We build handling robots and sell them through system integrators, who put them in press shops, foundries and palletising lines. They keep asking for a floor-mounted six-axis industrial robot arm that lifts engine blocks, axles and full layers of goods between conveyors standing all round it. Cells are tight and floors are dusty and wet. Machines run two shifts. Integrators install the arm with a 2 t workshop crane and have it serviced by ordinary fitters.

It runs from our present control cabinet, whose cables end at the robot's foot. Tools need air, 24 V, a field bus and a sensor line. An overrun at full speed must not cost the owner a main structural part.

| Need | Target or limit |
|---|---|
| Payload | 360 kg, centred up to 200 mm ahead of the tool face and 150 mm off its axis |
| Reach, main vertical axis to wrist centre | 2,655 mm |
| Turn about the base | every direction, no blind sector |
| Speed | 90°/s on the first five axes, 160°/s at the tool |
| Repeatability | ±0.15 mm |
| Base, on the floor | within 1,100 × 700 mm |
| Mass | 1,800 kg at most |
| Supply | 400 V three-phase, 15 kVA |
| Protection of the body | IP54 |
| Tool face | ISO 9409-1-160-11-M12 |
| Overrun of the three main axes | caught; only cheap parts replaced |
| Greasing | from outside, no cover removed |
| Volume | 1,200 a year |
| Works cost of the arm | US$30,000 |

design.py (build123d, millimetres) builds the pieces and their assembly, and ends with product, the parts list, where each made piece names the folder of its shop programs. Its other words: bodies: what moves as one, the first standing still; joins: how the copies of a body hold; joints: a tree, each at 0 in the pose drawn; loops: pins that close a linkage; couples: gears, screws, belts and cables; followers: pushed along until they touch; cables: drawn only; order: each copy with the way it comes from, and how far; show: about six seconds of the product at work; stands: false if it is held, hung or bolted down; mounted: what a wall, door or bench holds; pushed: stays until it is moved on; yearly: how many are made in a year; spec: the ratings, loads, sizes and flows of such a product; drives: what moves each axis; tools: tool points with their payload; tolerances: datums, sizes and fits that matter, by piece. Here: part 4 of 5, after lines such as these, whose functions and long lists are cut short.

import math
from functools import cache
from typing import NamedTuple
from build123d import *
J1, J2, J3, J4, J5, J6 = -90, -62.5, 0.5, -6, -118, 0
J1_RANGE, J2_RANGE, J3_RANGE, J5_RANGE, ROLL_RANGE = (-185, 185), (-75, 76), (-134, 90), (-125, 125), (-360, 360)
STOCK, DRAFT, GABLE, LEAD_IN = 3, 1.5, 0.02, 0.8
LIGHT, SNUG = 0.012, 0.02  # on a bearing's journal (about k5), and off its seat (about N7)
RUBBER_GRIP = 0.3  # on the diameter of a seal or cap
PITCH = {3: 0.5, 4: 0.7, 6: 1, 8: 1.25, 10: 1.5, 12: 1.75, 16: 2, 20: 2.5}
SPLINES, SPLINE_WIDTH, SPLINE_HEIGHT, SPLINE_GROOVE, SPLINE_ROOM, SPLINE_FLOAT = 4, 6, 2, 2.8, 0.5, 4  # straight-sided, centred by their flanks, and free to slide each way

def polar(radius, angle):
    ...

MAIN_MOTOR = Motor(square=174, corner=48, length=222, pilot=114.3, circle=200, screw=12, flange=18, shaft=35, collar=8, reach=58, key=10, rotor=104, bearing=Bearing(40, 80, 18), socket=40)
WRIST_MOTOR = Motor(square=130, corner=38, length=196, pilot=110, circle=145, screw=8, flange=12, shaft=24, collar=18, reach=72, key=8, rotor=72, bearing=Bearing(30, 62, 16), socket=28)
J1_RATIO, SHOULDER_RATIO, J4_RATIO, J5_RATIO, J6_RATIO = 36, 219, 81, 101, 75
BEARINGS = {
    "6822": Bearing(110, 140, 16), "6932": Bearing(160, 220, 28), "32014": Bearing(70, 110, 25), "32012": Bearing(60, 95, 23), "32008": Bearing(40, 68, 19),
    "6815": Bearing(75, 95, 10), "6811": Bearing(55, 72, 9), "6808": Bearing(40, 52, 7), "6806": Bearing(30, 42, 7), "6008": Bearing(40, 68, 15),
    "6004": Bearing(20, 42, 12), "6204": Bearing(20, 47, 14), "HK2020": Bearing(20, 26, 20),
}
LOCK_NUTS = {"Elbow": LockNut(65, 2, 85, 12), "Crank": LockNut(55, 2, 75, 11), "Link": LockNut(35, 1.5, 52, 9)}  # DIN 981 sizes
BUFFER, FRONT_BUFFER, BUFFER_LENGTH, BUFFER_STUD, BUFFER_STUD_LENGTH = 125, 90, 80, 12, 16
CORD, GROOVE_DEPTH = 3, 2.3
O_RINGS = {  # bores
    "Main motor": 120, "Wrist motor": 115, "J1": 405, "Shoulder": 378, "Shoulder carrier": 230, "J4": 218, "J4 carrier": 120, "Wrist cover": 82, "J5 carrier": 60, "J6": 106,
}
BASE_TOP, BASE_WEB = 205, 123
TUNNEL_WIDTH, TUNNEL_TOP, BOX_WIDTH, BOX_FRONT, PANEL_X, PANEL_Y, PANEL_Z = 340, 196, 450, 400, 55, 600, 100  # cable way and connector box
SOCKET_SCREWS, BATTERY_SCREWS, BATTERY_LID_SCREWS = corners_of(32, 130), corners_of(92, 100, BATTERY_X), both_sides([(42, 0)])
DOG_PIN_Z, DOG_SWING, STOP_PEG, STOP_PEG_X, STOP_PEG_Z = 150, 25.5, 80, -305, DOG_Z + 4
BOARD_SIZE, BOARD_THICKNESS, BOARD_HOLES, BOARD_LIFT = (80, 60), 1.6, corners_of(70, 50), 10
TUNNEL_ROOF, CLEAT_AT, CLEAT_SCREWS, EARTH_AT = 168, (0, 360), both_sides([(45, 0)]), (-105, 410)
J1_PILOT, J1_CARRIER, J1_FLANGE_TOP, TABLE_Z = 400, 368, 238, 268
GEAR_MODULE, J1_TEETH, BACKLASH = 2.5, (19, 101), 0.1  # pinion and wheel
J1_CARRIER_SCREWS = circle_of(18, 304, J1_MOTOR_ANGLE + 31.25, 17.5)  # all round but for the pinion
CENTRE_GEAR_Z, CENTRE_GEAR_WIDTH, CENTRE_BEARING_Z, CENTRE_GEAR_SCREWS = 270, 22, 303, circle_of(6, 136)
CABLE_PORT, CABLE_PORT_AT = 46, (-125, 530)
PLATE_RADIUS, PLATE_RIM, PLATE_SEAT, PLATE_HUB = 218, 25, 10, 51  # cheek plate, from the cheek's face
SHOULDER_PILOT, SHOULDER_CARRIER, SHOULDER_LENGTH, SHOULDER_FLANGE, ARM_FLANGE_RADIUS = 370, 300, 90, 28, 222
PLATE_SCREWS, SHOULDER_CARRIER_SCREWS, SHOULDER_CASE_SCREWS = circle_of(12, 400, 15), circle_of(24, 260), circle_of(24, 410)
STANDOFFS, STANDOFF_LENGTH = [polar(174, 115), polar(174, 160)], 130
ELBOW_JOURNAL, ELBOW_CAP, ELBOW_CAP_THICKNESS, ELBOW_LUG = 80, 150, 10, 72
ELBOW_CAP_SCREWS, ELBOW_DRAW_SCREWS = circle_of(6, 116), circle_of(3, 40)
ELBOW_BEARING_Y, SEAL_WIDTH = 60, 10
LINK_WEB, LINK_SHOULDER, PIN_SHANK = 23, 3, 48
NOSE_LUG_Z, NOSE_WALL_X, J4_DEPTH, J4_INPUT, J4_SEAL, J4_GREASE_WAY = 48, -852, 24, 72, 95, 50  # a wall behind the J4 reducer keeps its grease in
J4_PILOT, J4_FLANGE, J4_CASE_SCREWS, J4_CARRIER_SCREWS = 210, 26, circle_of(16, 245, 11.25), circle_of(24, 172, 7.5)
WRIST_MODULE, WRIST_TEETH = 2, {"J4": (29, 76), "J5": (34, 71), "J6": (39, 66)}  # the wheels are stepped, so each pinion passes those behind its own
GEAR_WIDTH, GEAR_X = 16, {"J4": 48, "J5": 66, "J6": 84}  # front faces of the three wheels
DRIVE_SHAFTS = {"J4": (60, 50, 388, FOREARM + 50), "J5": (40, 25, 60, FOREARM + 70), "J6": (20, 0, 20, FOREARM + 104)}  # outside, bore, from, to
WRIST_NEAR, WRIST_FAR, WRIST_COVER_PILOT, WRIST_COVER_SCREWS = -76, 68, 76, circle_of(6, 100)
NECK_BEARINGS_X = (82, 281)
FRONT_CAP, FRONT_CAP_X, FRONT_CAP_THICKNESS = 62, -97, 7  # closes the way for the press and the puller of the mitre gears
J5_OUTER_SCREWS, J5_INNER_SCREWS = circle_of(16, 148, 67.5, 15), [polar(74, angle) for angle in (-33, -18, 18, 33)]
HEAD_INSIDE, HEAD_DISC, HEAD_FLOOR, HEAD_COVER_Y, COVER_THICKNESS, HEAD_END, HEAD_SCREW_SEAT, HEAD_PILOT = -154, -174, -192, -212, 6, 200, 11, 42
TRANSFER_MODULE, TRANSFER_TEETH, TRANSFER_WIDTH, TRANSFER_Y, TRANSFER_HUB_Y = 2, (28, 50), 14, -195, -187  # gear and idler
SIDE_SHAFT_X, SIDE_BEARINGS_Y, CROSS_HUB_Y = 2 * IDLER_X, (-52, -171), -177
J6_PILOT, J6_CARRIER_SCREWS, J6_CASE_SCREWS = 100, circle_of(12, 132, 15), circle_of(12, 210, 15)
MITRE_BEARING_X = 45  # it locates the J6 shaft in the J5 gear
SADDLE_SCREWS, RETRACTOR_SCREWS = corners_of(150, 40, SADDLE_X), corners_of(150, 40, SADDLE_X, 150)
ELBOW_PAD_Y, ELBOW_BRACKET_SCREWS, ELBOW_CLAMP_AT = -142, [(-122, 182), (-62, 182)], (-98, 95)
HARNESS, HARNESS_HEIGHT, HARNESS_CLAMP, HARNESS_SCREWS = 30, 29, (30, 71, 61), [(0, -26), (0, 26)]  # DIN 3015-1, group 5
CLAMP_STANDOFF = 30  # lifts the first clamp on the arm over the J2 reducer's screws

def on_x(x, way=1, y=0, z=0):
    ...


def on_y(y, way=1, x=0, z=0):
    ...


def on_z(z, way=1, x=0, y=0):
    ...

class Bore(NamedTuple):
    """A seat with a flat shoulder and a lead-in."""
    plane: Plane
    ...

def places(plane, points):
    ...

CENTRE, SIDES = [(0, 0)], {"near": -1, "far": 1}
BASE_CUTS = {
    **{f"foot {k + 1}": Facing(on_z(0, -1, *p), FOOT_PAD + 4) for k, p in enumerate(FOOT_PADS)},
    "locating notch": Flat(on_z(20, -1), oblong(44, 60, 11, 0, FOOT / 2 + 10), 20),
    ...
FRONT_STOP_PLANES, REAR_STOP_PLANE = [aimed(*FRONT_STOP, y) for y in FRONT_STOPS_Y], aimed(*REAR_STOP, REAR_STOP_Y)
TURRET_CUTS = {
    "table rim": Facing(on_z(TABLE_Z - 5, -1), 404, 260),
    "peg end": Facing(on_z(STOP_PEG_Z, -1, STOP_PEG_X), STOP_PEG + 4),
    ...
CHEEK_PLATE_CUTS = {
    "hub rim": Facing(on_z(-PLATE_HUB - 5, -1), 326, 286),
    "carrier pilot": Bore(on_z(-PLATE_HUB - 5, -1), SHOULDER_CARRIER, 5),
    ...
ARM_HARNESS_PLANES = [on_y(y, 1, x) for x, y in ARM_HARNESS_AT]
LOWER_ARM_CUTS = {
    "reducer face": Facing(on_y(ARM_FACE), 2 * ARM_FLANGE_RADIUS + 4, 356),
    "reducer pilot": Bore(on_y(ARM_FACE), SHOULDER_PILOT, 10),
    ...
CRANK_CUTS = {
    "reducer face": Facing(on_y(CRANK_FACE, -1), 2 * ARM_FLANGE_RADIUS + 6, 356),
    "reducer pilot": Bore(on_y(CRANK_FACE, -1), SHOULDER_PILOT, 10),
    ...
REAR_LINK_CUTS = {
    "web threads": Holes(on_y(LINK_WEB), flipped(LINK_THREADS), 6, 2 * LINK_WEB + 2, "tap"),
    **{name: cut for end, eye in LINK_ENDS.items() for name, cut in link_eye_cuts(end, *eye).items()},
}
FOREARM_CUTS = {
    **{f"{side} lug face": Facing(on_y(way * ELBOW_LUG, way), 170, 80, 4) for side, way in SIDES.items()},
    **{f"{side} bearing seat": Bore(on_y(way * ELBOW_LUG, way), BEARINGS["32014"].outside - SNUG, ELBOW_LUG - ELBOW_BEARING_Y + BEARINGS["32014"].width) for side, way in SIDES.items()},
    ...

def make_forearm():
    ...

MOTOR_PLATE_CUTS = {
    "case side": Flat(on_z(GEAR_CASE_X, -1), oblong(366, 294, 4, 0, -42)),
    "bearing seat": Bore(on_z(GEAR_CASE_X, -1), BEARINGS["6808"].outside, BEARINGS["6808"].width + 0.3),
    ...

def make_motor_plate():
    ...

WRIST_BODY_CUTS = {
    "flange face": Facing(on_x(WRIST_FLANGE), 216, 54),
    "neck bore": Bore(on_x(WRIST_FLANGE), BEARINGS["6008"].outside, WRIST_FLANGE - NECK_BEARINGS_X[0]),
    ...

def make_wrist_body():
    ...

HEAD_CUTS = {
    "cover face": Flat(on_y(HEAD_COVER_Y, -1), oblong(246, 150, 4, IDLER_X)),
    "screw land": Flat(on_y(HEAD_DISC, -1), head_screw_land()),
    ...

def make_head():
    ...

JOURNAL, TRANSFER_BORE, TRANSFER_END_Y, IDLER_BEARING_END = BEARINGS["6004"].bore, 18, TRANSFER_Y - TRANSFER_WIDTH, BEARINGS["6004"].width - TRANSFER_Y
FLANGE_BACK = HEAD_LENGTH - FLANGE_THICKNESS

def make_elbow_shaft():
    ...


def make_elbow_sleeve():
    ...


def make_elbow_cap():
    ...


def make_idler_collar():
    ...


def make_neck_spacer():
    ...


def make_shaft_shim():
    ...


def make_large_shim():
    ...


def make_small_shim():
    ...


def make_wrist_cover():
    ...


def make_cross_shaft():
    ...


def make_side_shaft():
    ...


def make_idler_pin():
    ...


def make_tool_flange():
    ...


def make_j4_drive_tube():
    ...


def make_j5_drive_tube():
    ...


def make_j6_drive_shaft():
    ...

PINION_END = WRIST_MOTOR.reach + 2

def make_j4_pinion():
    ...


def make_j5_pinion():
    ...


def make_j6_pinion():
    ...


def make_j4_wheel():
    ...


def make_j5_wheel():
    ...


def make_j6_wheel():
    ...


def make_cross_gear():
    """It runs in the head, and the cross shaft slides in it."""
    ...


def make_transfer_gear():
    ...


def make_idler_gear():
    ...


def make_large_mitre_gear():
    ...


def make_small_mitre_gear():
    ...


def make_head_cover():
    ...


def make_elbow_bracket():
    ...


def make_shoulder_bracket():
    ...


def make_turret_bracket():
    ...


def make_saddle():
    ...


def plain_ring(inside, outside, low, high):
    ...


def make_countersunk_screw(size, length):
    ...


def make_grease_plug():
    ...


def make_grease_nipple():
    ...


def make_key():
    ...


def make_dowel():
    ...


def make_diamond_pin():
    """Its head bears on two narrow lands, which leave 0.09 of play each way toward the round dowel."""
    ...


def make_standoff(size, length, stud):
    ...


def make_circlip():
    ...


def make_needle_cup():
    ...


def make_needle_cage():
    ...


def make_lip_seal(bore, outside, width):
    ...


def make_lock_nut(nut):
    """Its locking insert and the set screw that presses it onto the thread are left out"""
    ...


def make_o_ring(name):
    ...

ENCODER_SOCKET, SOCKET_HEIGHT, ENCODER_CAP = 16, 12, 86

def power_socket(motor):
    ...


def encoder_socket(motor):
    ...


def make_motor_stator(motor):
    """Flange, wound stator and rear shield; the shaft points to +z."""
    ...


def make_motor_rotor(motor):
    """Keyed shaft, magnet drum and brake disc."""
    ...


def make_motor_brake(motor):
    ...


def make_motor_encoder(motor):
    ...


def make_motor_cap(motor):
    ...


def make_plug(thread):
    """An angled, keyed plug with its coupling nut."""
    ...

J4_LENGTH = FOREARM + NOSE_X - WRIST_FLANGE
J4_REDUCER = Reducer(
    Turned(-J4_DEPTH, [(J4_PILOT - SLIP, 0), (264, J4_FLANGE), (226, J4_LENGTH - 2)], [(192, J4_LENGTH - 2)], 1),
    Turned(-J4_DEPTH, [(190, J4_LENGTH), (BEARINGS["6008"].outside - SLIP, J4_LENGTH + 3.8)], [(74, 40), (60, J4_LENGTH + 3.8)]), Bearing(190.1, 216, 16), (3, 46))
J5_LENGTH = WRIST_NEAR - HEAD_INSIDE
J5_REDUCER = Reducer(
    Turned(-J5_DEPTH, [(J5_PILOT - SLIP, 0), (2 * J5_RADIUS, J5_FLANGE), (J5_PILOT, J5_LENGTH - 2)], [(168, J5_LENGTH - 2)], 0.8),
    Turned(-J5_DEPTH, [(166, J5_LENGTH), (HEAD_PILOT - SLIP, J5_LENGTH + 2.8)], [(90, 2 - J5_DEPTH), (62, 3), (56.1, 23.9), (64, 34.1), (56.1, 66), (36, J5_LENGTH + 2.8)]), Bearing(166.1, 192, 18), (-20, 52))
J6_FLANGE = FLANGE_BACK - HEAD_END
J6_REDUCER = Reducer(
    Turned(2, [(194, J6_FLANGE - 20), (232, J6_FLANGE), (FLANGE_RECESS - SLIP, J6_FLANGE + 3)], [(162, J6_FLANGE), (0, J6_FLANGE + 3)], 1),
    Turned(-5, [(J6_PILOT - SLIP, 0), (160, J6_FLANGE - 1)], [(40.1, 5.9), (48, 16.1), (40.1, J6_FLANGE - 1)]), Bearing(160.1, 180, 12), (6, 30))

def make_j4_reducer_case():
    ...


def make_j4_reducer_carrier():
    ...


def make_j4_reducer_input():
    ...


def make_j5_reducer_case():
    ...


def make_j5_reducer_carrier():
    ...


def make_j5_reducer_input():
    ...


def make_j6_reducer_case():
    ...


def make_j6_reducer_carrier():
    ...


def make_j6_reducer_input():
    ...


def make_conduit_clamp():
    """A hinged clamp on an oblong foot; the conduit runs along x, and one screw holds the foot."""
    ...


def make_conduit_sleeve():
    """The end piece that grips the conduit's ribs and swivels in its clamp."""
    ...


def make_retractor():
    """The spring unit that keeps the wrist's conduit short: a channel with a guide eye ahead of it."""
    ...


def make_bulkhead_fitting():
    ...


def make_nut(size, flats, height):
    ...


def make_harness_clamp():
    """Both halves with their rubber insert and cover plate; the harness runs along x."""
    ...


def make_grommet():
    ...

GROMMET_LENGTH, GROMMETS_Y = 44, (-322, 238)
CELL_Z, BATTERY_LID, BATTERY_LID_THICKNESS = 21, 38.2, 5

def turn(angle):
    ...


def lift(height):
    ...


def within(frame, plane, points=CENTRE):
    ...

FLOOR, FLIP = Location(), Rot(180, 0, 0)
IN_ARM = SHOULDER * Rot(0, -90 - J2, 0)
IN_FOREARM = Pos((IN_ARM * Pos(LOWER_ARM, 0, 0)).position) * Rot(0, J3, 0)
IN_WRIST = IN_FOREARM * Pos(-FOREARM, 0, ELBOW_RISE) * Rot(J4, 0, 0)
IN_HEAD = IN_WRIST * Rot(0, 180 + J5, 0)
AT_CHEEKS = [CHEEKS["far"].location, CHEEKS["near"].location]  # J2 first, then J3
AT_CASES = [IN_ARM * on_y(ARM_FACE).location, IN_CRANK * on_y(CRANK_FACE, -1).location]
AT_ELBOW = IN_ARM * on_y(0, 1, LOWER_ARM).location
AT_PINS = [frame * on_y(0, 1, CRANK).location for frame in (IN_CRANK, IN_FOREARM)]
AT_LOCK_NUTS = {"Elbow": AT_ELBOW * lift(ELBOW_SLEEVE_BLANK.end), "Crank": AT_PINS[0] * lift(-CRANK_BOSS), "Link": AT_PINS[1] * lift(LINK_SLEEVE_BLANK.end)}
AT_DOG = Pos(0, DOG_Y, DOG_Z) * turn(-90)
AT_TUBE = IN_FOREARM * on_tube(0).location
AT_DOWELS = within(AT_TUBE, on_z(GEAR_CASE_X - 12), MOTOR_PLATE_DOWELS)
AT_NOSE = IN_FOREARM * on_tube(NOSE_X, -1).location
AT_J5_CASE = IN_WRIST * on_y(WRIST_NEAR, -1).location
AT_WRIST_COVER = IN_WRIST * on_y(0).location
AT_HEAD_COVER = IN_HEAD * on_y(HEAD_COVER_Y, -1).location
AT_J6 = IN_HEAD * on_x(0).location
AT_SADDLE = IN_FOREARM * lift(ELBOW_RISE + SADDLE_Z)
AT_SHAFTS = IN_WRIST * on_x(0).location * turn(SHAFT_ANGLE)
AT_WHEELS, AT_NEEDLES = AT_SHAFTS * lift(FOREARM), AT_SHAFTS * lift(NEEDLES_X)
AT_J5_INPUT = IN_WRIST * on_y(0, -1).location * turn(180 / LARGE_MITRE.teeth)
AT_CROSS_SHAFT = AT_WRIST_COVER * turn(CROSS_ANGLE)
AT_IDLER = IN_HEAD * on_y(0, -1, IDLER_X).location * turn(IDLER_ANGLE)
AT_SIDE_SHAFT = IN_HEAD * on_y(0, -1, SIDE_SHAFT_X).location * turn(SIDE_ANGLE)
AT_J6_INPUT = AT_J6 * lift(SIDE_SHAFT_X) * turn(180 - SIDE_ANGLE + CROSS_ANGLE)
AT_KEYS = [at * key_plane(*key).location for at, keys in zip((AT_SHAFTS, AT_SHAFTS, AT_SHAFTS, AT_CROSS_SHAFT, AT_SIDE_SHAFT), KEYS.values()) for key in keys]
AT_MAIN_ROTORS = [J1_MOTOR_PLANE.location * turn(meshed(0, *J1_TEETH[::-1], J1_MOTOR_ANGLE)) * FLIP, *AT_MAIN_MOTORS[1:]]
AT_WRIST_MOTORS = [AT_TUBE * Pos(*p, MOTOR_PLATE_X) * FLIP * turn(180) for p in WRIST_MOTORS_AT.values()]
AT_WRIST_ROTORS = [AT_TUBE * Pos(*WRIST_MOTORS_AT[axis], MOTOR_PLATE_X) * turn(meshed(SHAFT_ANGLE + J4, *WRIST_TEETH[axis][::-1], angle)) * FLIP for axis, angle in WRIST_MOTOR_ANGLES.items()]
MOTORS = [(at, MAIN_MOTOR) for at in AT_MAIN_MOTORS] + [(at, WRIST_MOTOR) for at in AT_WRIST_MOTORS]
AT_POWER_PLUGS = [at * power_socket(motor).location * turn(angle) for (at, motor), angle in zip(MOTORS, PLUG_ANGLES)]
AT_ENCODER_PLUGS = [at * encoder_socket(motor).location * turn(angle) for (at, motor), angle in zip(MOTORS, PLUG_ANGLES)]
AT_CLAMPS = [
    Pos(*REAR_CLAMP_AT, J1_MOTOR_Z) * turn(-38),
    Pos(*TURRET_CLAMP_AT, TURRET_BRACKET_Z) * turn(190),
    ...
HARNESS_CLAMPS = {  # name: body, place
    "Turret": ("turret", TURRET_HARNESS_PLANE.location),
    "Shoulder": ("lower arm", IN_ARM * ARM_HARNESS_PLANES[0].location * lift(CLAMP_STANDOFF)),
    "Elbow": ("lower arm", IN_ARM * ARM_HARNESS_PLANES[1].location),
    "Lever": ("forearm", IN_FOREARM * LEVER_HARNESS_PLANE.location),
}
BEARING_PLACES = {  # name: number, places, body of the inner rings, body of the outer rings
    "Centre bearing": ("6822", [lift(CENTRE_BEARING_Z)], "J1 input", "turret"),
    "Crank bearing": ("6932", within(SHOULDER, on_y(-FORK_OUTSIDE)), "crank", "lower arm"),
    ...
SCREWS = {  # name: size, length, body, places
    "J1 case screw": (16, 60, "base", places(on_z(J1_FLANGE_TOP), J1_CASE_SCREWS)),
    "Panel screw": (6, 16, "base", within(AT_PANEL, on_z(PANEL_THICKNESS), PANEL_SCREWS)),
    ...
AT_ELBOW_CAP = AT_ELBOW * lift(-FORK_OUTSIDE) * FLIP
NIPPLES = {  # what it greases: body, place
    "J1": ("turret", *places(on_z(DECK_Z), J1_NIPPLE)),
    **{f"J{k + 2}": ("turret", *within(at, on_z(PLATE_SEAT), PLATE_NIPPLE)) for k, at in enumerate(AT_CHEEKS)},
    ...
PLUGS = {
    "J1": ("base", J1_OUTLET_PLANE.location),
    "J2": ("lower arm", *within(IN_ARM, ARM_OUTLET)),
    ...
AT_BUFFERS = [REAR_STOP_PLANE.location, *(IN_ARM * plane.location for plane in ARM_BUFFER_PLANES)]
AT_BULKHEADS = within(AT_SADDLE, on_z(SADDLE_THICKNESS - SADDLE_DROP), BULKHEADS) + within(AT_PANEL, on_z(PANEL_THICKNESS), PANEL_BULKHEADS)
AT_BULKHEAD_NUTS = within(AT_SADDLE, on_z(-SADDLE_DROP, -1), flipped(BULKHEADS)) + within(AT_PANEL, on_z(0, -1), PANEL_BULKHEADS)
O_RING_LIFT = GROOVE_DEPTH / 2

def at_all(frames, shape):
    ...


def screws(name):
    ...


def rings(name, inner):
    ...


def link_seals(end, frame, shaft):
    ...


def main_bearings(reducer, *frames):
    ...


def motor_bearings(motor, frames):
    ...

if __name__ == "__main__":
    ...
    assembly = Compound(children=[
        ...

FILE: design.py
        *link_seals("upper", AT_PINS[1], PIN_SHANK),  # Link seal
        AT_LOCK_NUTS["Crank"] * make_lock_nut(LOCK_NUTS["Crank"]),  # Crank lock nut-1
        AT_LOCK_NUTS["Link"] * make_lock_nut(LOCK_NUTS["Link"]),  # Link lock nut-1
        AT_LOCK_NUTS["Elbow"] * make_lock_nut(LOCK_NUTS["Elbow"]),  # Elbow lock nut-1
        AT_ELBOW * make_elbow_shaft(),  # Elbow shaft-1
        AT_ELBOW * make_elbow_sleeve(),  # Elbow sleeve-1
        *at_all([AT_ELBOW * side * lift(ELBOW_LUG - SEAL_WIDTH) for side in (FLIP, FLOOR)], make_lip_seal(ELBOW_JOURNAL, BEARINGS["32014"].outside, SEAL_WIDTH)),  # Elbow seal
        AT_ELBOW_CAP * make_elbow_cap(),  # Elbow cap-1
        *at_all(within(AT_ELBOW_CAP, on_z(ELBOW_CAP_THICKNESS), ELBOW_DRAW_SCREWS + ELBOW_CAP_SCREWS), make_countersunk_screw(8, 25)),  # Elbow cap screw
        IN_FOREARM * make_forearm(),  # Forearm-1
        AT_TUBE * make_motor_plate(),  # Motor plate-1
        AT_DOWELS[0] * make_dowel(),  # Dowel-1
        AT_DOWELS[1] * make_diamond_pin(),  # Diamond pin-1
        *at_all(AT_WRIST_MOTORS, make_motor_stator(WRIST_MOTOR)),  # Wrist motor stator
        *at_all(AT_WRIST_ROTORS, make_motor_rotor(WRIST_MOTOR)),  # Wrist motor rotor
        *motor_bearings(WRIST_MOTOR, AT_WRIST_MOTORS),  # Wrist motor bearing
        *at_all(AT_WRIST_MOTORS, make_motor_brake(WRIST_MOTOR)),  # Wrist motor brake
        *at_all(AT_WRIST_MOTORS, make_motor_encoder(WRIST_MOTOR)),  # Wrist motor encoder
        *at_all(AT_WRIST_MOTORS, make_motor_cap(WRIST_MOTOR)),  # Wrist motor cap
        *at_all([at * lift(-O_RING_LIFT) for at in AT_WRIST_MOTORS], make_o_ring("Wrist motor")),  # Wrist motor O-ring
        *at_all(AT_POWER_PLUGS[:3], make_plug(MAIN_MOTOR.socket)),  # Main power plug
        *at_all(AT_POWER_PLUGS[3:], make_plug(WRIST_MOTOR.socket)),  # Power plug
        *at_all(AT_ENCODER_PLUGS, make_plug(ENCODER_SOCKET)),  # Encoder plug
        AT_WRIST_ROTORS[0] * make_j4_pinion(),  # J4 pinion-1
        AT_WRIST_ROTORS[1] * make_j5_pinion(),  # J5 pinion-1
        AT_WRIST_ROTORS[2] * make_j6_pinion(),  # J6 pinion-1
        *at_all([at * lift(PINION_END) for at in AT_WRIST_ROTORS], plain_ring(9, 28, 0, 3)),  # Pinion washer
        AT_WHEELS * make_j4_wheel(),  # J4 wheel-1
        AT_WHEELS * make_j5_wheel(),  # J5 wheel-1
        AT_WHEELS * make_j6_wheel(),  # J6 wheel-1
        AT_SHAFTS * make_j4_drive_tube(),  # J4 drive tube-1
        AT_SHAFTS * make_j5_drive_tube(),  # J5 drive tube-1
        AT_SHAFTS * make_j6_drive_shaft(),  # J6 drive shaft-1
        AT_SHAFTS * make_shaft_shim(),  # Shaft shim-1
        *at_all(AT_KEYS, make_key()),  # Key
        AT_TUBE * lift(NOSE_WALL_X) * make_lip_seal(J4_INPUT, J4_SEAL, SEAL_WIDTH),  # J4 seal-1
        AT_NOSE * lift(O_RING_LIFT) * make_o_ring("J4"),  # J4 O-ring-1
        AT_NOSE * make_j4_reducer_case(),  # J4 reducer case-1
        AT_NOSE * turn(-J4) * make_j4_reducer_carrier(),  # J4 reducer carrier-1
        AT_SHAFTS * make_j4_reducer_input(),  # J4 reducer input-1
        *main_bearings(J4_REDUCER, AT_NOSE),  # J4 reducer bearing
        AT_NOSE * lift(J4_LENGTH - O_RING_LIFT) * make_o_ring("J4 carrier"),  # J4 carrier O-ring-1
        IN_WRIST * make_wrist_body(),  # Wrist body-1
        IN_WRIST * on_x(FRONT_CAP_X).location * plain_ring(0, FRONT_CAP + RUBBER_GRIP, 0, FRONT_CAP_THICKNESS),  # Front cap-1
        AT_SHAFTS * make_neck_spacer(),  # Neck spacer-1
        AT_SHAFTS * make_large_shim(),  # Large shim-1
        AT_NEEDLES * make_needle_cup(),  # Needle bearing cup-1
        AT_NEEDLES * make_needle_cage(),  # Needle bearing cage-1
        *at_all([AT_SHAFTS, AT_J5_INPUT], make_large_mitre_gear()),  # Large mitre gear
        *at_all([AT_SHAFTS, AT_CROSS_SHAFT, AT_SIDE_SHAFT, AT_J6_INPUT], make_small_mitre_gear()),  # Small mitre gear
        AT_CROSS_SHAFT * make_cross_shaft(),  # Cross shaft-1
        AT_WRIST_COVER * lift(WRIST_FAR - O_RING_LIFT) * make_o_ring("Wrist cover"),  # Wrist cover O-ring-1
        AT_WRIST_COVER * make_wrist_cover(),  # Wrist cover-1
        AT_J5_CASE * make_j5_reducer_case(),  # J5 reducer case-1
        IN_HEAD * on_y(WRIST_NEAR, -1).location * make_j5_reducer_carrier(),  # J5 reducer carrier-1
        AT_J5_INPUT * make_j5_reducer_input(),  # J5 reducer input-1
        *main_bearings(J5_REDUCER, AT_J5_CASE),  # J5 reducer bearing
        AT_J5_CASE * lift(J5_LENGTH - O_RING_LIFT) * make_o_ring("J5 carrier"),  # J5 carrier O-ring-1
        IN_HEAD * make_head(),  # Head-1
        AT_CROSS_SHAFT * FLIP * make_cross_gear(),  # Cross gear-1
        AT_SIDE_SHAFT * make_transfer_gear(),  # Transfer gear-1
        AT_IDLER * make_idler_pin(),  # Idler pin-1
        AT_IDLER * make_idler_gear(),  # Idler gear-1
        AT_IDLER * make_idler_collar(),  # Idler collar-1
        AT_SIDE_SHAFT * make_side_shaft(),  # Side shaft-1
        AT_SIDE_SHAFT * make_small_shim(),  # Small shim-1
        AT_SIDE_SHAFT * lift(BEARINGS["6004"].width - SIDE_BEARINGS_Y[1]) * make_circlip(),  # Circlip-1
        AT_HEAD_COVER * make_head_cover(),  # Head cover-1
        *at_all([at for _, at in PLUGS.values()], make_grease_plug()),  # Grease plug
        AT_J6 * lift(HEAD_END + O_RING_LIFT) * make_o_ring("J6"),  # J6 O-ring-1
        AT_J6 * lift(HEAD_END) * make_j6_reducer_case(),  # J6 reducer case-1
        AT_J6 * lift(HEAD_END) * make_j6_reducer_carrier(),  # J6 reducer carrier-1
        AT_J6_INPUT * make_j6_reducer_input(),  # J6 reducer input-1
        *main_bearings(J6_REDUCER, AT_J6 * lift(HEAD_END)),  # J6 reducer bearing
        *at_all(within(AT_J6, on_z(FLANGE_BACK), J6_CARRIER_SCREWS), plain_ring(0, 18 + RUBBER_GRIP, 0, 4)),  # Sealing cap
        AT_J6 * make_tool_flange(),  # Tool flange-1
        *at_all([at for _, at in NIPPLES.values()], make_grease_nipple()),  # Grease nipple
        make_turret_bracket(),  # Turret bracket-1
        *at_all(within(AT_CHEEKS[1], on_z(PLATE_RIM), STANDOFFS), make_standoff(10, STANDOFF_LENGTH, 12)),  # Bracket standoff
        AT_CHEEKS[1] * lift(PLATE_RIM + STANDOFF_LENGTH) * make_shoulder_bracket(),  # Shoulder bracket-1
        IN_FOREARM * on_y(ELBOW_PAD_Y, -1).location * make_elbow_bracket(),  # Elbow bracket-1
        AT_SADDLE * make_saddle(),  # Saddle-1
        AT_SADDLE * make_retractor(),  # Retractor-1
        *at_all(AT_BULKHEADS, make_bulkhead_fitting()),  # Bulkhead fitting
        *at_all(AT_BULKHEAD_NUTS, make_nut(20, 27, 8)),  # Bulkhead nut
        *at_all(within(IN_ARM, ARM_HARNESS_PLANES[0], HARNESS_SCREWS), make_standoff(6, CLAMP_STANDOFF, 9)),  # Clamp standoff
        *at_all([at for _, at in HARNESS_CLAMPS.values()], make_harness_clamp()),  # Harness clamp
        *at_all(AT_CLAMPS, make_conduit_clamp()),  # Conduit clamp
        AT_CLAMPS[3] * make_conduit_sleeve(),  # Conduit sleeve-1
        *at_all([on_y(y, 1, *CABLE_PORT_AT).location for y in GROMMETS_Y], make_grommet()),  # Grommet
        *rings("Centre bearing", inner=True),  # Centre bearing inner ring
        *rings("Centre bearing", inner=False),  # Centre bearing outer ring
        *rings("Crank bearing", inner=True),  # Crank bearing inner ring
        *rings("Crank bearing", inner=False),  # Crank bearing outer ring
        *rings("Elbow bearing", inner=True),  # Elbow bearing inner ring
        *rings("Elbow bearing", inner=False),  # Elbow bearing outer ring
        *rings("Lower link bearing", inner=True),  # Lower link bearing inner ring
        *rings("Lower link bearing", inner=False),  # Lower link bearing outer ring
        *rings("Upper link bearing", inner=True),  # Upper link bearing inner ring
        *rings("Upper link bearing", inner=False),  # Upper link bearing outer ring
        *rings("J4 wheel bearing", inner=True),  # J4 wheel bearing inner ring
        *rings("J4 wheel bearing", inner=False),  # J4 wheel bearing outer ring
        *rings("J5 wheel bearing", inner=True),  # J5 wheel bearing inner ring
        *rings("J5 wheel bearing", inner=False),  # J5 wheel bearing outer ring
        *rings("J6 wheel bearing", inner=True),  # J6 wheel bearing inner ring
        *rings("J6 wheel bearing", inner=False),  # J6 wheel bearing outer ring
        *rings("Plate bearing", inner=True),  # Plate bearing inner ring
        *rings("Plate bearing", inner=False),  # Plate bearing outer ring
        *rings("Neck bearing", inner=True),  # Neck bearing inner ring
        *rings("Neck bearing", inner=False),  # Neck bearing outer ring
        *rings("Mitre bearing", inner=True),  # Mitre bearing inner ring
        *rings("Mitre bearing", inner=False),  # Mitre bearing outer ring
        *rings("Cover bearing", inner=True),  # Cover bearing inner ring
        *rings("Cover bearing", inner=False),  # Cover bearing outer ring
        *rings("Head bearing", inner=True),  # Head bearing inner ring
        *rings("Head bearing", inner=False),  # Head bearing outer ring
        *rings("Idler bearing", inner=True),  # Idler bearing inner ring
        *rings("Idler bearing", inner=False),  # Idler bearing outer ring
        *rings("Side bearing", inner=True),  # Side bearing inner ring
        *rings("Side bearing", inner=False),  # Side bearing outer ring
        *screws("J1 case screw"),  # J1 case screw
        *screws("Panel screw"),  # Panel screw
        *screws("Bottom cover screw"),  # Bottom cover screw
        *screws("Cleat screw"),  # Cleat screw
        *screws("Earth screw"),  # Earth screw
        *screws("Socket screw"),  # Socket screw
        *screws("Battery lid screw"),  # Battery lid screw
        *screws("Board screw"),  # Board screw
        *screws("Centre gear screw"),  # Centre gear screw
        *screws("J1 carrier screw"),  # J1 carrier screw
        *screws("J1 boss screw"),  # J1 boss screw
        *screws("J1 pinion screw"),  # J1 pinion screw
        *screws("J1 motor screw"),  # J1 motor screw
        *screws("J2 motor screw"),  # J2 motor screw
        *screws("J3 motor screw"),  # J3 motor screw
        *screws("J2 pinion screw"),  # J2 pinion screw
        *screws("J3 pinion screw"),  # J3 pinion screw
        *screws("J2 case screw"),  # J2 case screw
        *screws("J3 case screw"),  # J3 case screw
        *screws("J2 plate screw"),  # J2 plate screw
        *screws("J3 plate screw"),  # J3 plate screw
        *screws("J2 carrier screw"),  # J2 carrier screw
        *screws("J3 carrier screw"),  # J3 carrier screw
        *screws("J4 case screw"),  # J4 case screw
        *screws("Motor plate screw"),  # Motor plate screw
        *screws("J4 motor screw"),  # J4 motor screw
        *screws("J5 motor screw"),  # J5 motor screw
        *screws("J6 motor screw"),  # J6 motor screw
        *screws("J4 pinion screw"),  # J4 pinion screw
        *screws("J5 pinion screw"),  # J5 pinion screw
        *screws("J6 pinion screw"),  # J6 pinion screw
        *screws("J4 carrier screw"),  # J4 carrier screw
        *screws("J5 case screw"),  # J5 case screw
        *screws("Wrist cover screw"),  # Wrist cover screw
        *screws("J5 carrier screw"),  # J5 carrier screw
        *screws("J5 inner screw"),  # J5 inner screw
        *screws("Head cover screw"),  # Head cover screw
        *screws("J6 carrier screw"),  # J6 carrier screw
        *screws("Flange screw"),  # Flange screw
        *screws("Saddle screw"),  # Saddle screw
        *screws("Retractor screw"),  # Retractor screw
        *screws("Elbow bracket screw"),  # Elbow bracket screw
        *screws("Shoulder bracket screw"),  # Shoulder bracket screw
        *screws("Turret bracket screw"),  # Turret bracket screw
        *screws("Turret harness screw"),  # Turret harness screw
        *screws("Shoulder harness screw"),  # Shoulder harness screw
        *screws("Elbow harness screw"),  # Elbow harness screw
        *screws("Lever harness screw"),  # Lever harness screw
        *screws("Rear clamp screw"),  # Rear clamp screw
        *screws("Turret clamp screw"),  # Turret clamp screw
        *screws("Shoulder clamp screw"),  # Shoulder clamp screw
        *screws("Elbow clamp screw"),  # Elbow clamp screw
        *screws("Flange clamp screw"),  # Flange clamp screw
    ])


# ================================================================ Parts list

YELLOW, GREY, BLACK, STEEL, DARK_STEEL = "#f7d117 paint", "#55585c paint", "black paint", "steel", "blackened steel"
IRON, GEAR_STEEL, ALLOY_STEEL, CARBON_STEEL, MILD_STEEL, TOUGH_STEEL = "ductile iron", "case-hardening steel 16MnCr5", "alloy steel 42CrMo4", "steel C45", "mild steel S235", "structural steel S355"


def made(material, finish, *names):
    return {name: {"folder": name.lower().replace(" ", "_"), "material": material, "finish": finish} for name in names}


def threads(plane, points, size, depth, male=False, pitch=None):
    return [{"male": male, "d": size, "pitch": pitch or PITCH[size], "from": list(at.position), "to": list((at * lift(-depth)).position)} for at in places(plane, points)]


def bought(name, finish, grams, material="steel", **more):
    return {"bought": name, "finish": finish, "material": material, "grams": grams, **more}


def motor_pieces(kind, name, motor, stator, rotor, bearing, brake, cap):
    return {
        f"{kind} motor stator": bought(name, BLACK, stator, threads=threads(power_socket(motor), CENTRE, motor.socket, -SOCKET_HEIGHT, True, 1.5)),
        f"{kind} motor rotor": bought(name, STEEL, rotor, threads=threads(on_z(motor.reach), CENTRE, 8, 22)),
        f"{kind} motor bearing": bought(name, STEEL, bearing),
        f"{kind} motor brake": bought(name, DARK_STEEL, brake),
        f"{kind} motor encoder": bought(name, "black plastic", 200, "aluminium"),
        f"{kind} motor cap": bought(name, "#d8232f plastic", cap, "PBT-GF30", threads=threads(encoder_socket(motor), CENTRE, ENCODER_SOCKET, -SOCKET_HEIGHT, True, 1)),
    }


def reducer_pieces(kind, name, finish, grams, **tapped):
    return {f"{kind} reducer {part}": bought(name, finish if part == "case" else STEEL, mass, threads=tapped.get(part, [])) for part, mass in zip(("case", "carrier", "input", "bearing"), grams)}


def bearing_ring_piece(name, number, share):
    bore, outside, width = BEARINGS[number]
    kind = "tapered roller" if number.startswith("32") else "sealed ball"
    play = {"Crank bearing": " C3", "Cover bearing": " C4", "Head bearing": " C4"}.get(name, "")  # the first lies between two reducers, the others are tight on both rings
    return bought(f"{kind} bearing {number}{play}, {bore} x {outside} x {width}", STEEL, round(share * 0.0045 * (outside ** 2 - bore ** 2) * width), "bearing steel 100Cr6")


PIECES = {
    **made("cast iron", GREY, "Base"),
    **made(IRON, YELLOW, "Turret", "Cheek plate", "Lower arm", "Crank", "Rear link", "Forearm", "Wrist body", "Head"),
    **made("aluminium A356", YELLOW, "Motor plate"),
    **made(GEAR_STEEL, STEEL, "Centre gear", "J1 pinion", "J4 pinion", "J5 pinion", "J6 pinion", "J4 wheel", "J5 wheel", "J6 wheel",
           "Cross gear", "Transfer gear", "Idler gear", "Large mitre gear", "Small mitre gear"),
    **made(ALLOY_STEEL, STEEL, "Elbow shaft", "Crank pin", "Link pin", "J4 drive tube", "J5 drive tube", "J6 drive shaft", "Cross shaft", "Side shaft", "Idler pin"),
    **made(ALLOY_STEEL, DARK_STEEL, "Dog pin"),
    **made(CARBON_STEEL, STEEL, "Cable tube", "Elbow sleeve", "Link sleeve", "Crank sleeve", "Neck spacer", "Large shim", "Small shim", "Shaft shim", "Idler collar"),
    **made(CARBON_STEEL, DARK_STEEL, "Elbow cap", "Tool flange"),
    **made(CARBON_STEEL, YELLOW, "Wrist cover"),
    **made(MILD_STEEL, YELLOW, "Head cover"),
    **made(MILD_STEEL, GREY, "Connector panel", "Bottom cover"),
    **made(MILD_STEEL, BLACK, "Saddle", "Elbow bracket", "Shoulder bracket", "Turret bracket"),
    **made(TOUGH_STEEL, GREY, "Stop dog"),
    **made("FR4", "green", "Battery board"),
    # Motors and reducers are bought whole. Their windings, cranks, discs, pins and lip seals are drawn as part of the solids round them
    **motor_pieces("Main", "AC servo motor 5.5 kW, 40 N m, 4000 rpm, 400 V, with brake 50 N m and absolute encoder", MAIN_MOTOR, 23000, 9500, 370, 1700, 500),
    **motor_pieces("Wrist", "AC servo motor 2.7 kW, 12 N m, 4000 rpm, 400 V, with brake 12 N m and absolute encoder", WRIST_MOTOR, 9000, 3800, 200, 800, 120),

    # The reducers are made to the robot's own flanges, bores and ratios: "class" names the catalogue gear set in them
    **reducer_pieces("J1", f"hollow cycloidal reducer, RV-400C class, {J1_RATIO}:1", DARK_STEEL, (42000, 62000, 3200, 3000),
                     carrier=threads(on_z(TABLE_Z), J1_CARRIER_SCREWS, 16, 32), input=threads(on_z(CENTRE_GEAR_Z), CENTRE_GEAR_SCREWS, 6, 12)),
    **reducer_pieces("Shoulder", f"cycloidal reducer, RV-700N class, {SHOULDER_RATIO}:1", YELLOW, (27000, 50000, 1300, 3400), carrier=threads(on_z(SHOULDER_LENGTH), SHOULDER_CARRIER_SCREWS, 16, 34)),
    **reducer_pieces("J4", f"hollow cycloidal reducer, RV-160N class, {J4_RATIO}:1", DARK_STEEL, (7500, 13000, 1200, 850), carrier=threads(on_z(J4_LENGTH), J4_CARRIER_SCREWS, 10, 21)),
    **reducer_pieces("J5", f"hollow cycloidal reducer, RV-160N class, {J5_RATIO}:1", YELLOW, (7600, 11800, 1100, 800), carrier=threads(on_z(J5_LENGTH), J5_OUTER_SCREWS + J5_INNER_SCREWS, 10, 21)),
    **reducer_pieces("J6", f"cycloidal reducer, RV-100N class, {J6_RATIO}:1", DARK_STEEL, (4200, 6200, 450, 450), case=threads(on_z(J6_FLANGE), J6_CASE_SCREWS, 8, 20)),
    # Each bearing is bought whole, and its balls or rollers are drawn as one with the inner ring
    **{f"{name} {side} ring": bearing_ring_piece(name, number, share) for name, (number, *_) in BEARING_PLACES.items() for side, share in (("inner", 0.6), ("outer", 0.4))},
    **{f"Needle bearing {part}": bought("sealed needle roller bearing HK2020 2RS, 20 x 26 x 20", STEEL, 12, "bearing steel 100Cr6") for part in ("cup", "cage")},
    # Cap screws of M6 and over are class 12.9 and go in with thread lock, which also seals the threads that open into grease
    **{name: {"bought": f"ISO4762 M{size}x{length}", "finish": YELLOW if name in ("J2 case screw", "J3 case screw", "J5 case screw") else DARK_STEEL} for name, (size, length, *_) in SCREWS.items()},
    "Elbow cap screw": {"bought": "ISO10642 M8x25", "finish": DARK_STEEL},
    **{f"{name} lock nut": bought(f"bearing lock nut M{nut.thread} x {nut.pitch} with locking insert", DARK_STEEL, round(0.0055 * (nut.outside ** 2 - nut.thread ** 2) * nut.height),
                                  threads=threads(on_z(nut.height), CENTRE, nut.thread, nut.height, pitch=nut.pitch)) for name, nut in LOCK_NUTS.items()},
    **{f"{name} O-ring": {"bought": f"ORING {bore}x{CORD}", "material": "rubber NBR", "finish": "black rubber"} for name, bore in O_RINGS.items()},
    "Tube seal": bought("radial shaft seal 90 x 110 x 12", "black rubber", 60, "rubber NBR"),
    "Elbow seal": bought("radial shaft seal 80 x 110 x 10", "black rubber", 55, "rubber NBR"),
    "Crank seal": bought("radial shaft seal 75 x 95 x 7", "black rubber", 30, "rubber NBR"),
    "Link seal": bought("radial shaft seal 48 x 68 x 7", "black rubber", 20, "rubber NBR"),
    "J4 seal": bought("radial shaft seal 72 x 95 x 10", "black rubber", 45, "rubber FKM"),
    "Cable entry seal": bought("slit cable entry plug 116 x 14 for 16 lines", "black rubber", 160, "rubber NBR"),
    "Front cap": bought("sealing cap 62 x 7", YELLOW, 30, "rubber NBR"),
    "Sealing cap": bought("sealing cap 18 x 4", "black rubber", 2, "rubber NBR"),
    "Earth nut": {"bought": "ISO4032 M8", "finish": "zinc steel"},
    "Cable cleat": bought("split cable cleat 76 with rubber liner", "aluminium", 560, "aluminium", threads=threads(Plane.XY, CLEAT_SCREWS, 8, 16)),
    "Harness clamp": bought("cable clamp DIN 3015-1 group 5, 30, with rubber insert and cover plate", "black plastic", 120, "PA6"),
    "Dowel": {"bought": "ISO2338 8x20"},
    "Diamond pin": bought("diamond locating pin 8 x 20", STEEL, 6),
    "Key": bought("parallel key DIN 6885 A 6 x 6 x 16", STEEL, 4),
    "Circlip": bought("circlip DIN 472 42 x 1.75", DARK_STEEL, 5, "spring steel", flexible=True),
    "Pinion washer": bought("washer DIN 440 9 x 28 x 3", "zinc steel", 13),
    "Grease nipple": bought("grease nipple DIN 71412 A M8", "zinc steel", 7, threads=threads(Plane.XY, CENTRE, 8, 7, True)),
    "Grease plug": bought("screw plug M8 x 6 with hexagon socket and thread sealant", DARK_STEEL, 2, threads=threads(Plane.XY, CENTRE, 8, 6, True)),
    **{name: bought(f"urethane buffer {d} x {BUFFER_LENGTH} with M{BUFFER_STUD} stud, {joules} J in 35 mm", "#d9a520 rubber", grams, "TPU", threads=threads(Plane.XY, CENTRE, BUFFER_STUD, BUFFER_STUD_LENGTH, True))
       for name, d, joules, grams in (("Buffer", BUFFER, 3000, 1400), ("Front buffer", FRONT_BUFFER, 1550, 740))},
    **{name: bought(f"angled motor plug M{motor.socket}, keyed, 4 power and 2 brake contacts, 630 V {amps} A", "black plastic", grams, "aluminium", threads=threads(on_z(SOCKET_HEIGHT), CENTRE, motor.socket, 10, pitch=1.5))
       for name, motor, amps, grams in (("Main power plug", MAIN_MOTOR, 70, 320), ("Power plug", WRIST_MOTOR, 30, 120))},
    "Encoder plug": bought("angled encoder plug, keyed, 10 contacts", "black plastic", 25, "PBT-GF30", threads=threads(on_z(SOCKET_HEIGHT), CENTRE, ENCODER_SOCKET, 10, pitch=1)),
    "Panel socket": bought("heavy-duty connector socket, size 24B, coded, for six contact modules of up to 1000 V 70 A", "grey paint", 380, "aluminium"),
    "Battery box": bought("encoder backup box with lid, for four D cells, 6 V", "black plastic", 120, "ABS", threads=threads(on_z(BATTERY_LID), BATTERY_LID_SCREWS, 4, 14)),
    "Battery lid": bought("encoder backup box with lid, for four D cells, 6 V", "black plastic", 50, "ABS"),
    "Backup cell": bought("alkaline cell LR20 (D), 1.5 V", STEEL, 140),
    "Board standoff": bought("hexagon standoff M3 x 10", "brass", 2, "brass", threads=threads(Plane.XY, CENTRE, 3, 3.5, True) + threads(on_z(BOARD_LIFT), CENTRE, 3, 6)),
    "Clamp standoff": bought("hexagon standoff M6 x 30", "zinc steel", 20, threads=threads(Plane.XY, CENTRE, 6, 9, True) + threads(on_z(CLAMP_STANDOFF), CENTRE, 6, 12)),
    "Bracket standoff": bought("hexagon standoff M10 x 130", "zinc steel", 310, threads=threads(Plane.XY, CENTRE, 10, 12, True) + threads(on_z(STANDOFF_LENGTH), CENTRE, 10, 20)),
    "Conduit clamp": bought("dress pack conduit clamp, size 70", "black plastic", 330, "PA6-GF30"),
    "Conduit sleeve": bought("dress pack conduit clamp, size 70", "black plastic", 240, "PA6-GF30"),
    "Grommet": bought("cable grommet 40 x 46", "black rubber", 22, "rubber NBR"),
    "Retractor": bought("dress pack retraction unit, size 70", "aluminium", 7500, "aluminium", threads=threads(Plane.XY, RETRACTOR_SCREWS, 8, 16)),
    "Bulkhead fitting": bought("bulkhead coupling M20 x 1.5", "nickel", 240, "brass", threads=threads(Plane.XY, CENTRE, 20, 29, True, 1.5)),
    "Bulkhead nut": bought("lock nut M20 x 1.5", "nickel", 20, "brass", threads=threads(on_z(8), CENTRE, 20, 8, pitch=1.5)),
}


# ================================================================ Bodies, joints and drives

def one(*names):
    return [f"{name}-1" for name in names]


def each(name, last, first=1):
    return [f"{name}-{k}" for k in range(first, last + 1)]


def screw_set(name):
    return each(name, len(SCREWS[name][3]))


def motor_copy(axis, part):
    return f"{'Main' if axis < 4 else 'Wrist'} motor {part}-{(axis - 1) % 3 + 1}"


def motor_housing(axis):
    kind, k = "Main" if axis < 4 else "Wrist", (axis - 1) % 3 + 1
    return [motor_copy(axis, part) for part in ("stator", "brake", "encoder", "cap")] + each(f"{kind} motor bearing", 2 * k, 2 * k - 1)


def power_plug(axis):
    return f"Main power plug-{axis}" if axis < 4 else f"Power plug-{axis - 3}"


def motor_fittings(*axes):
    return [copy for axis in axes for copy in (*motor_housing(axis), motor_copy(axis, "O-ring"), power_plug(axis), f"Encoder plug-{axis}")]


def reducer_case(kind, k=1):
    return [f"{kind} reducer case-{k}", *each(f"{kind} reducer bearing", 2 * k, 2 * k - 1)]


BODIES = {
    "base": [*one("Base", "Cable tube", "Bottom cover", "Dog pin", "Connector panel", "Battery box", "Battery board", "J1 O-ring", "Cable cleat", "Earth nut"), *reducer_case("J1")],
    "stop dog": one("Stop dog"),
    "turret": [*one("Turret", "J1 reducer carrier", "Tube seal", "Cable entry seal", "Turret bracket", "Shoulder bracket", "Harness clamp", "Buffer"), *motor_fittings(1, 2, 3), *each("Cheek plate", 2),
               *each("Shoulder reducer carrier", 2), *each("Bracket standoff", 2), *each("Conduit clamp", 3), *each("Grommet", 2), *each("Shoulder carrier O-ring", 2), *each("Front buffer", 2)],
    "lower arm": [*one("Lower arm", "Shoulder O-ring", "Elbow shaft", "Elbow sleeve", "Elbow cap", "Elbow lock nut"), *reducer_case("Shoulder"), *each("Buffer", 3, 2),
                  *each("Elbow cap screw", 9), *each("Harness clamp", 3, 2), *each("Clamp standoff", 2)],
    "crank": [*one("Crank", "Crank pin", "Crank lock nut"), *each("Crank sleeve", 2), "Shoulder O-ring-2", *reducer_case("Shoulder", 2)],
    "link": ["Rear link-1", *each("Crank seal", 2), *each("Link seal", 2)],
    "forearm": [*one("Forearm", "Link pin", "Link sleeve", "Link lock nut", "Motor plate", "J4 O-ring", "J4 seal", "Elbow bracket", "Saddle", "Retractor", "Dowel", "Diamond pin"), *reducer_case("J4"),
                *motor_fittings(4, 5, 6), *each("Elbow seal", 2), *each("Bulkhead fitting", 4), *each("Bulkhead nut", 4), "Conduit clamp-4", "Conduit sleeve-1", "Harness clamp-4"],
    "wrist": [*one("Wrist body", "J4 reducer carrier", "J4 carrier O-ring", "Neck spacer", "Wrist cover", "Wrist cover O-ring", "Front cap"), *reducer_case("J5")],
    "head": one("Head", "J5 reducer carrier", "J5 carrier O-ring", "J6 reducer carrier", "J6 O-ring", "Idler pin", "Idler collar", "Circlip", "Head cover"),
    "flange": ["Tool flange-1", *reducer_case("J6"), *each("Sealing cap", 12), "Conduit clamp-5"],
    "J1 input": one("Centre gear", "J1 reducer input"),
    "J1 rotor": one("Main motor rotor", "J1 pinion"),
    **{f"J{axis} rotor": [motor_copy(axis, "rotor"), f"Shoulder reducer input-{axis - 1}"] for axis in (2, 3)},
    **{f"J{axis} rotor": [motor_copy(axis, "rotor"), f"J{axis} pinion-1", f"Pinion washer-{axis - 3}"] for axis in (4, 5, 6)},
    "J4 shaft": one("J4 drive tube", "J4 wheel", "J4 reducer input", "Key"),
    "J5 shaft": [*one("J5 drive tube", "Large mitre gear", "Large shim", "Needle bearing cup"), "Key-2"],
    "J5 input": ["J5 reducer input-1", "Large mitre gear-2"],
    "J6 shaft": [*one("J6 drive shaft", "Small mitre gear", "Shaft shim", "Needle bearing cage"), "Key-3"],
    **{wheel: one(wheel) for wheel in ("J5 wheel", "J6 wheel")},
    "cross shaft": ["Cross shaft-1", "Small mitre gear-2", "Key-4"],
    "cross gear": one("Cross gear"),
    "idler": one("Idler gear"),
    "side shaft": ["Side shaft-1", "Small shim-1", "Small mitre gear-3", "Transfer gear-1", "Key-5", "Key-6"],
    "J6 input": ["J6 reducer input-1", "Small mitre gear-4"],
}
for fitting, ports in (("Grease nipple", NIPPLES), ("Grease plug", PLUGS)):
    for port_number, (port_body, _) in enumerate(ports.values(), 1):
        BODIES[port_body].append(f"{fitting}-{port_number}")
for screw_name, (_, _, screw_body, _) in SCREWS.items():
    BODIES[screw_body] += screw_set(screw_name)
for bearing_name, (_, bearing_frames, inner_body, outer_body) in BEARING_PLACES.items():
    BODIES[inner_body] += each(f"{bearing_name} inner ring", len(bearing_frames))
    BODIES[outer_body] += each(f"{bearing_name} outer ring", len(bearing_frames))

# Gears and inner rings are warmed and shrunk on; seals, caps and grommets hold by their rubber's oversize
PRESSED = {
    "Base-1": ["Cable tube-1", "Dog pin-1"],
    "Turret-1": ["Tube seal-1", "Cable entry seal-1", *each("Grommet", 2)],
    "Centre gear-1": ["Centre bearing inner ring-1"],
    "Crank-1": ["Crank pin-1", "Crank bearing inner ring-1"],
    "Rear link-1": [*each("Lower link bearing outer ring", 2), *each("Upper link bearing outer ring", 2), *each("Crank seal", 2), *each("Link seal", 2)],
    "Forearm-1": ["Link pin-1", *one("Dowel", "Diamond pin"), *each("Elbow seal", 2), *each("Elbow bearing outer ring", 2), "J4 seal-1"],
    "Wrist body-1": ["Front cap-1"],
    "J4 drive tube-1": ["J4 reducer input-1"],
    "J5 drive tube-1": ["Large mitre gear-1", "Needle bearing cup-1", *each("Neck bearing inner ring", 2)],
    "Large mitre gear-1": ["Mitre bearing outer ring-1"],
    "J6 drive shaft-1": ["Small mitre gear-1"],
    "J4 wheel-1": ["J4 wheel bearing inner ring-1"],
    "J5 wheel-1": ["J5 wheel bearing inner ring-1"],
    "J6 wheel-1": ["J6 wheel bearing inner ring-1", "Plate bearing inner ring-1"],
    "J5 reducer input-1": ["Large mitre gear-2"],
    "Cross shaft-1": ["Small mitre gear-2", "Cover bearing inner ring-1"],
    "Cross gear-1": ["Head bearing inner ring-1"],
    "Head-1": ["Head bearing outer ring-1"],
    "Wrist cover-1": ["Cover bearing outer ring-1"],
    "J6 reducer case-1": each("Sealing cap", 12),
    "Idler pin-1": ["Head-1", "Idler bearing inner ring-1"],
    "Idler gear-1": ["Idler bearing outer ring-1"],
    "Side shaft-1": ["Small mitre gear-3", "Transfer gear-1", *each("Side bearing inner ring", 2)],
    "J6 reducer input-1": ["Small mitre gear-4"],
}


def in_bore(cut):
    return list(cut.plane.offset(-min(cut.depth / 2, 15)).from_local_coords((cut.d / 2, 0)))


def on_face(cut):
    return list(cut.plane.from_local_coords(polar(cut.outside / 2 - 10, 98)))


def seats(cuts, datums=(), in_line=(), parallel=(), spigots=()):
    """A casting's pilots and bearing seats are held to grade 7. A tight seat is drawn in the middle of its band, the others at its lower end.
    The datums are a face and a bore; other bores are held in line with it, and other faces parallel."""
    tight = [size.outside - SNUG for size in BEARINGS.values()]
    features = [{"at": in_bore(cut), "size": "JS7" if cut.d in tight else "H7", **({"position": 0.04} if name in in_line else {})}
                for name, cut in cuts.items() if isinstance(cut, Bore) and cut.lead == LEAD_IN]
    features += [{"at": on_face(cuts[name]), "place": 0.05} for name in parallel]
    features += [{"at": list(cuts[name].plane.offset(8).origin), "d": cuts[name].inside, "size": "js6"} for name in spigots]
    return {"general": "ISO 2768-mK", "features": features, **({"datums": [on_face(cuts[datums[0]]), in_bore(cuts[datums[1]])]} if datums else {})}


TOLERANCES = {
    "Base": seats(BASE_CUTS), "Rear link": seats(REAR_LINK_CUTS), "Motor plate": seats(MOTOR_PLATE_CUTS), "Wrist body": seats(WRIST_BODY_CUTS), "Head": seats(HEAD_CUTS),
    "Turret": seats(TURRET_CUTS, ("near cheek", "near cheek bore"), in_line=["far cheek bore"], parallel=["far cheek"]),
    "Cheek plate": seats(CHEEK_PLATE_CUTS, spigots=["spigot and flange"]),
    "Lower arm": seats(LOWER_ARM_CUTS, ("reducer face", "reducer pilot"), in_line=["bearing seat", "near elbow bore", "far elbow bore"]),
    "Crank": seats(CRANK_CUTS, ("reducer face", "reducer pilot"), in_line=["near pin bore", "far pin bore"], spigots=["bearing spigot"]),
    "Forearm": seats(FOREARM_CUTS, ("near lug face", "near bearing seat"), in_line=["far bearing seat", "near pin bore", "far pin bore"]),
}


def point(frame, x=0, y=0, z=0):
    return list((frame * Pos(x, y, z)).position)


def way(frame, x=0, y=0, z=1):
    return list(((frame * Pos(x, y, z)).position - frame.position).normalized())


def hinge(name, on, moves, frame, travel=None, pose=0):
    joint = {"name": name, "type": "hinge", "on": on, "moves": moves, "at": point(frame), "axis": way(frame)}
    return {**joint, "range": [end - pose for end in travel]} if travel else joint


def braked(count):
    """The first axes stand on their brakes while a later one runs alone."""
    return {"after": {f"J{axis + 1}": 0 for axis in range(count)}}


def spindle(name, on, frame):
    return hinge(name, on, name, frame)


WHEEL_BODIES = {"J4": "J4 shaft", "J5": "J5 wheel", "J6": "J6 wheel"}
# The ranges are the controller's limits. The stop dog stands a degree behind those of J1, and buffers behind those of J2 and J3.
JOINTS = [
    hinge("J1", "base", "turret", lift(BASE_TOP), J1_RANGE, J1),
    hinge("stop dog", "base", "stop dog", AT_DOG, (-DOG_SWING, DOG_SWING)),
    hinge("J2", "turret", "lower arm", AT_CASES[0] * FLIP, J2_RANGE, J2),
    # J3 counts from the horizon. The crank stays 28 to 155 degrees from the lower arm, so the ends of this range are reached only with J2 moving too
    hinge("J3", "turret", "crank", AT_CASES[1] * FLIP, J3_RANGE, J3),
    hinge("elbow", "lower arm", "forearm", AT_ELBOW),
    hinge("link pivot", "crank", "link", AT_PINS[0]),
    # These three ranges are the bare wrist's. The dress pack's conduit allows less roll, and beyond 110 degrees of J5 its clamp bars 60 degrees of J6
    hinge("J4", "forearm", "wrist", AT_NOSE * FLIP, ROLL_RANGE, J4),
    hinge("J5", "wrist", "head", AT_WRIST_COVER, J5_RANGE, J5) | braked(4),
    hinge("J6", "head", "flange", AT_J6 * lift(HEAD_END), ROLL_RANGE, J6) | braked(5),
    *(spindle(f"J{k + 1} rotor", "turret", at) for k, at in enumerate(AT_MAIN_ROTORS)),
    *(spindle(f"J{k + 4} rotor", "forearm", at) for k, at in enumerate(AT_WRIST_ROTORS)),
    spindle("J1 input", "turret", lift(CENTRE_GEAR_Z)),
    *(spindle(name, "forearm", AT_WHEELS) for name in WHEEL_BODIES.values()),
    spindle("J5 shaft", "wrist", AT_SHAFTS * lift(NECK_BEARINGS_X[0])),
    spindle("J6 shaft", "wrist", AT_SHAFTS * lift(MITRE_BEARING_X)),
    spindle("J5 input", "wrist", AT_J5_INPUT),
    spindle("cross shaft", "wrist", AT_CROSS_SHAFT),
    spindle("cross gear", "head", AT_CROSS_SHAFT * lift(HEAD_FLOOR)),
    spindle("idler", "head", AT_IDLER),
    spindle("side shaft", "head", AT_SIDE_SHAFT),
    spindle("J6 input", "head", AT_J6_INPUT),
]


def couple(follows, drive, ratio, *between, **more):
    return {"follows": follows, "drive": drive, "ratio": ratio, "between": list(between), **more}


def spline(shaft, hub, frame, diameter):
    """A sliding spline, by one of its teeth."""
    return {"between": [shaft, hub], "at": point(frame, (diameter - SPLINE_HEIGHT) / 2), "axis": way(frame)}


# The wrist is a differential. Its shafts run in the wrist body and slide in wheels that run in the forearm and the head,
# so J4 turns the motors of J5 and J6 too, and J5 that of J6. The controller adds these shares.
LOOPS = [
    {"between": ["link", "forearm"], "at": point(AT_PINS[1]), "axis": [0, 1, 0]},
    spline("cross shaft", "cross gear", AT_CROSS_SHAFT * lift(TRANSFER_Y), JOURNAL),
    *(spline(f"{axis} shaft", f"{axis} wheel", AT_WHEELS * lift(GEAR_X[axis]), DRIVE_SHAFTS[axis][0]) for axis in ("J5", "J6")),
]
COUPLES = [
    couple("J1 input", "J1", -J1_RATIO, "J1 reducer input-1", "J1 reducer carrier-1", unit=True),
    couple("J1 rotor", "J1 input", J1_TEETH[1] / J1_TEETH[0], "J1 pinion-1", "Centre gear-1"),
    couple("J2 rotor", "J2", SHOULDER_RATIO, "Shoulder reducer input-1", "Shoulder reducer case-1", unit=True),
    couple("J3 rotor", "J3", SHOULDER_RATIO, "Shoulder reducer input-2", "Shoulder reducer case-2", unit=True),
    couple("J4 shaft", "J4", J4_RATIO, "J4 reducer input-1", "J4 reducer carrier-1", unit=True),
    couple("J5 input", "J5", -J5_RATIO, "J5 reducer input-1", "J5 reducer carrier-1", unit=True),
    couple("J5 shaft", "J5 input", -1, "Large mitre gear-1", "Large mitre gear-2"),
    couple("J6 input", "J6", -J6_RATIO, "J6 reducer input-1", "J6 reducer case-1", unit=True),
    couple("side shaft", "J6 input", -1, "Small mitre gear-3", "Small mitre gear-4"),
    couple("idler", "side shaft", -TRANSFER_TEETH[0] / TRANSFER_TEETH[1], "Idler gear-1", "Transfer gear-1"),
    couple("cross gear", "idler", TRANSFER_TEETH[1] / TRANSFER_TEETH[0], "Cross gear-1", "Idler gear-1"),
    couple("J6 shaft", "cross shaft", -1, "Small mitre gear-1", "Small mitre gear-2"),
    *(couple(f"{axis} rotor", WHEEL_BODIES[axis], wheel / pinion, f"{axis} pinion-1", f"{axis} wheel-1") for axis, (pinion, wheel) in WRIST_TEETH.items()),
]
# At full stretch with the whole payload J2 holds 7,300 N m: over its lasting torque, under half its peak, and within its brake's 10,900 N m.
# From pose to pose its root mean square is about 4,500 N m.
# J4 and J5 hold the wrist's allowed load moment. Their reducers bear 4,000 N m of torque and of tilt, and last 6,000 hours at a mean of 1,600 N m.
# J1's amplifier holds it to 90 degrees a second, so that the stop dog can catch it.
RATINGS = [(4000, 10000, 90), (7000, 17500, 105), (7000, 17500, 100), (1960, 4000, 110), (1960, 4000, 110), (1050, 2500, 180)]  # N m rated and peak, degrees a second


# ================================================================ Order of assembly

UP, DOWN, NEAR, FAR = [0, 0, 1], [0, 0, -1], [0, -1, 0], [0, 1, 0]
REAR, FRONT = way(AT_TUBE), way(AT_NOSE)
WRIST_FAR_SIDE, WRIST_NEAR_SIDE, TOOL_SIDE, HEAD_SIDE = way(AT_WRIST_COVER), way(AT_J5_CASE), way(AT_J6), way(AT_J6 * FLIP)


def put(copies, side=None, travel=100):
    step = {"put": [copies] if isinstance(copies, str) else copies}
    return {**step, "from": side, "travel": travel} if side else step


def put_round(copy, *moves):
    """A piece that comes in by several straight moves, given from its place outward."""
    return {"put": [copy], "path": [[travel * part for part in side] for side, travel in moves]}


def screw_in(name):
    _, length, _, frames = SCREWS[name]
    return put(screw_set(name), way(frames[0]), length + 25)


def nipple_in(name):
    return put(f"Grease nipple-{list(NIPPLES).index(name) + 1}", way(NIPPLES[name][1]), 30)


def plug_in(name):
    return put(f"Grease plug-{list(PLUGS).index(name) + 1}", way(PLUGS[name][1]), 30)


def harness_clamp_steps(number):
    name, (_, at) = list(HARNESS_CLAMPS.items())[number - 1]
    return [put(f"Harness clamp-{number}", way(at)), screw_in(f"{name} harness screw")]


def bearing(name, k=1):
    return [f"{name} inner ring-{k}", f"{name} outer ring-{k}"]


def key_in(number, *moves):
    return put_round(f"Key-{number}", (way(AT_KEYS[number - 1]), 5 if moves else 150), *moves)


def bench(name, *steps):
    return {"group": name, "steps": list(steps)}


def reducer_unit(kind):
    return [*reducer_case(kind), f"{kind} reducer carrier-1", f"{kind} reducer input-1"]


def motor_steps(axis, *on_shaft):
    frame = MOTORS[axis - 1][0]
    return [
        bench(f"J{axis} motor", put([*motor_housing(axis), motor_copy(axis, "rotor")]), put(motor_copy(axis, "O-ring"), way(frame)),
              *(put(copy, way(frame)) for copy in on_shaft), screw_in(f"J{axis} pinion screw")),
        put(f"@J{axis} motor", way(frame * FLIP), 400), screw_in(f"J{axis} motor screw"),
    ]


def shoulder_reducer_steps(k):
    side = way(AT_CASES[k - 1])
    return [put(f"Shoulder O-ring-{k}", side), put([*reducer_case("Shoulder", k), f"Shoulder reducer carrier-{k}"], side), screw_in(f"J{k + 1} case screw"),
            put(f"Shoulder carrier O-ring-{k}", side), plug_in(f"J{k + 1}")]


# Liquid gasket goes on the J1 carrier, the J5 case, the motor plate, both flat covers and the panel. The harness is drawn in before the base closes,
# with the cleat, the entry seal and the clamps opened for it. Last, each chamber is greased through its nipple until its outlet runs
ORDER = [
    put("Base-1"), put("Bottom cover-1", DOWN), screw_in("Bottom cover screw"),
    {**put_round("Cable cleat-1", (DOWN, 5), ([1, 0, 0], 85), (FAR, 340)), "turn": {"at": [*CLEAT_AT, PANEL_Z], "axis": UP, "angle": 90}},
    screw_in("Cleat screw"), screw_in("Earth screw"), put_round("Earth nut-1", (DOWN, 15), (FAR, 220)), plug_in("J1"),
    put("Stop dog-1", UP), put("Dog pin-1", UP), put("Cable tube-1", UP, 150), put("J1 O-ring-1", UP, 200), put(reducer_unit("J1"), UP, 250), screw_in("J1 case screw"),
    put("Centre gear-1", UP), screw_in("Centre gear screw"), put(bearing("Centre bearing"), UP),
    put("Turret-1", UP, 150), screw_in("J1 carrier screw"), screw_in("J1 boss screw"), put("Tube seal-1", UP), put("Cable entry seal-1", UP), nipple_in("J1"), *harness_clamp_steps(1),
    put("Buffer-1", way(AT_BUFFERS[0]), 30), put(each("Front buffer", 2), way(FRONT_STOP_PLANES[0].location), 30), *motor_steps(1, "J1 pinion-1"),
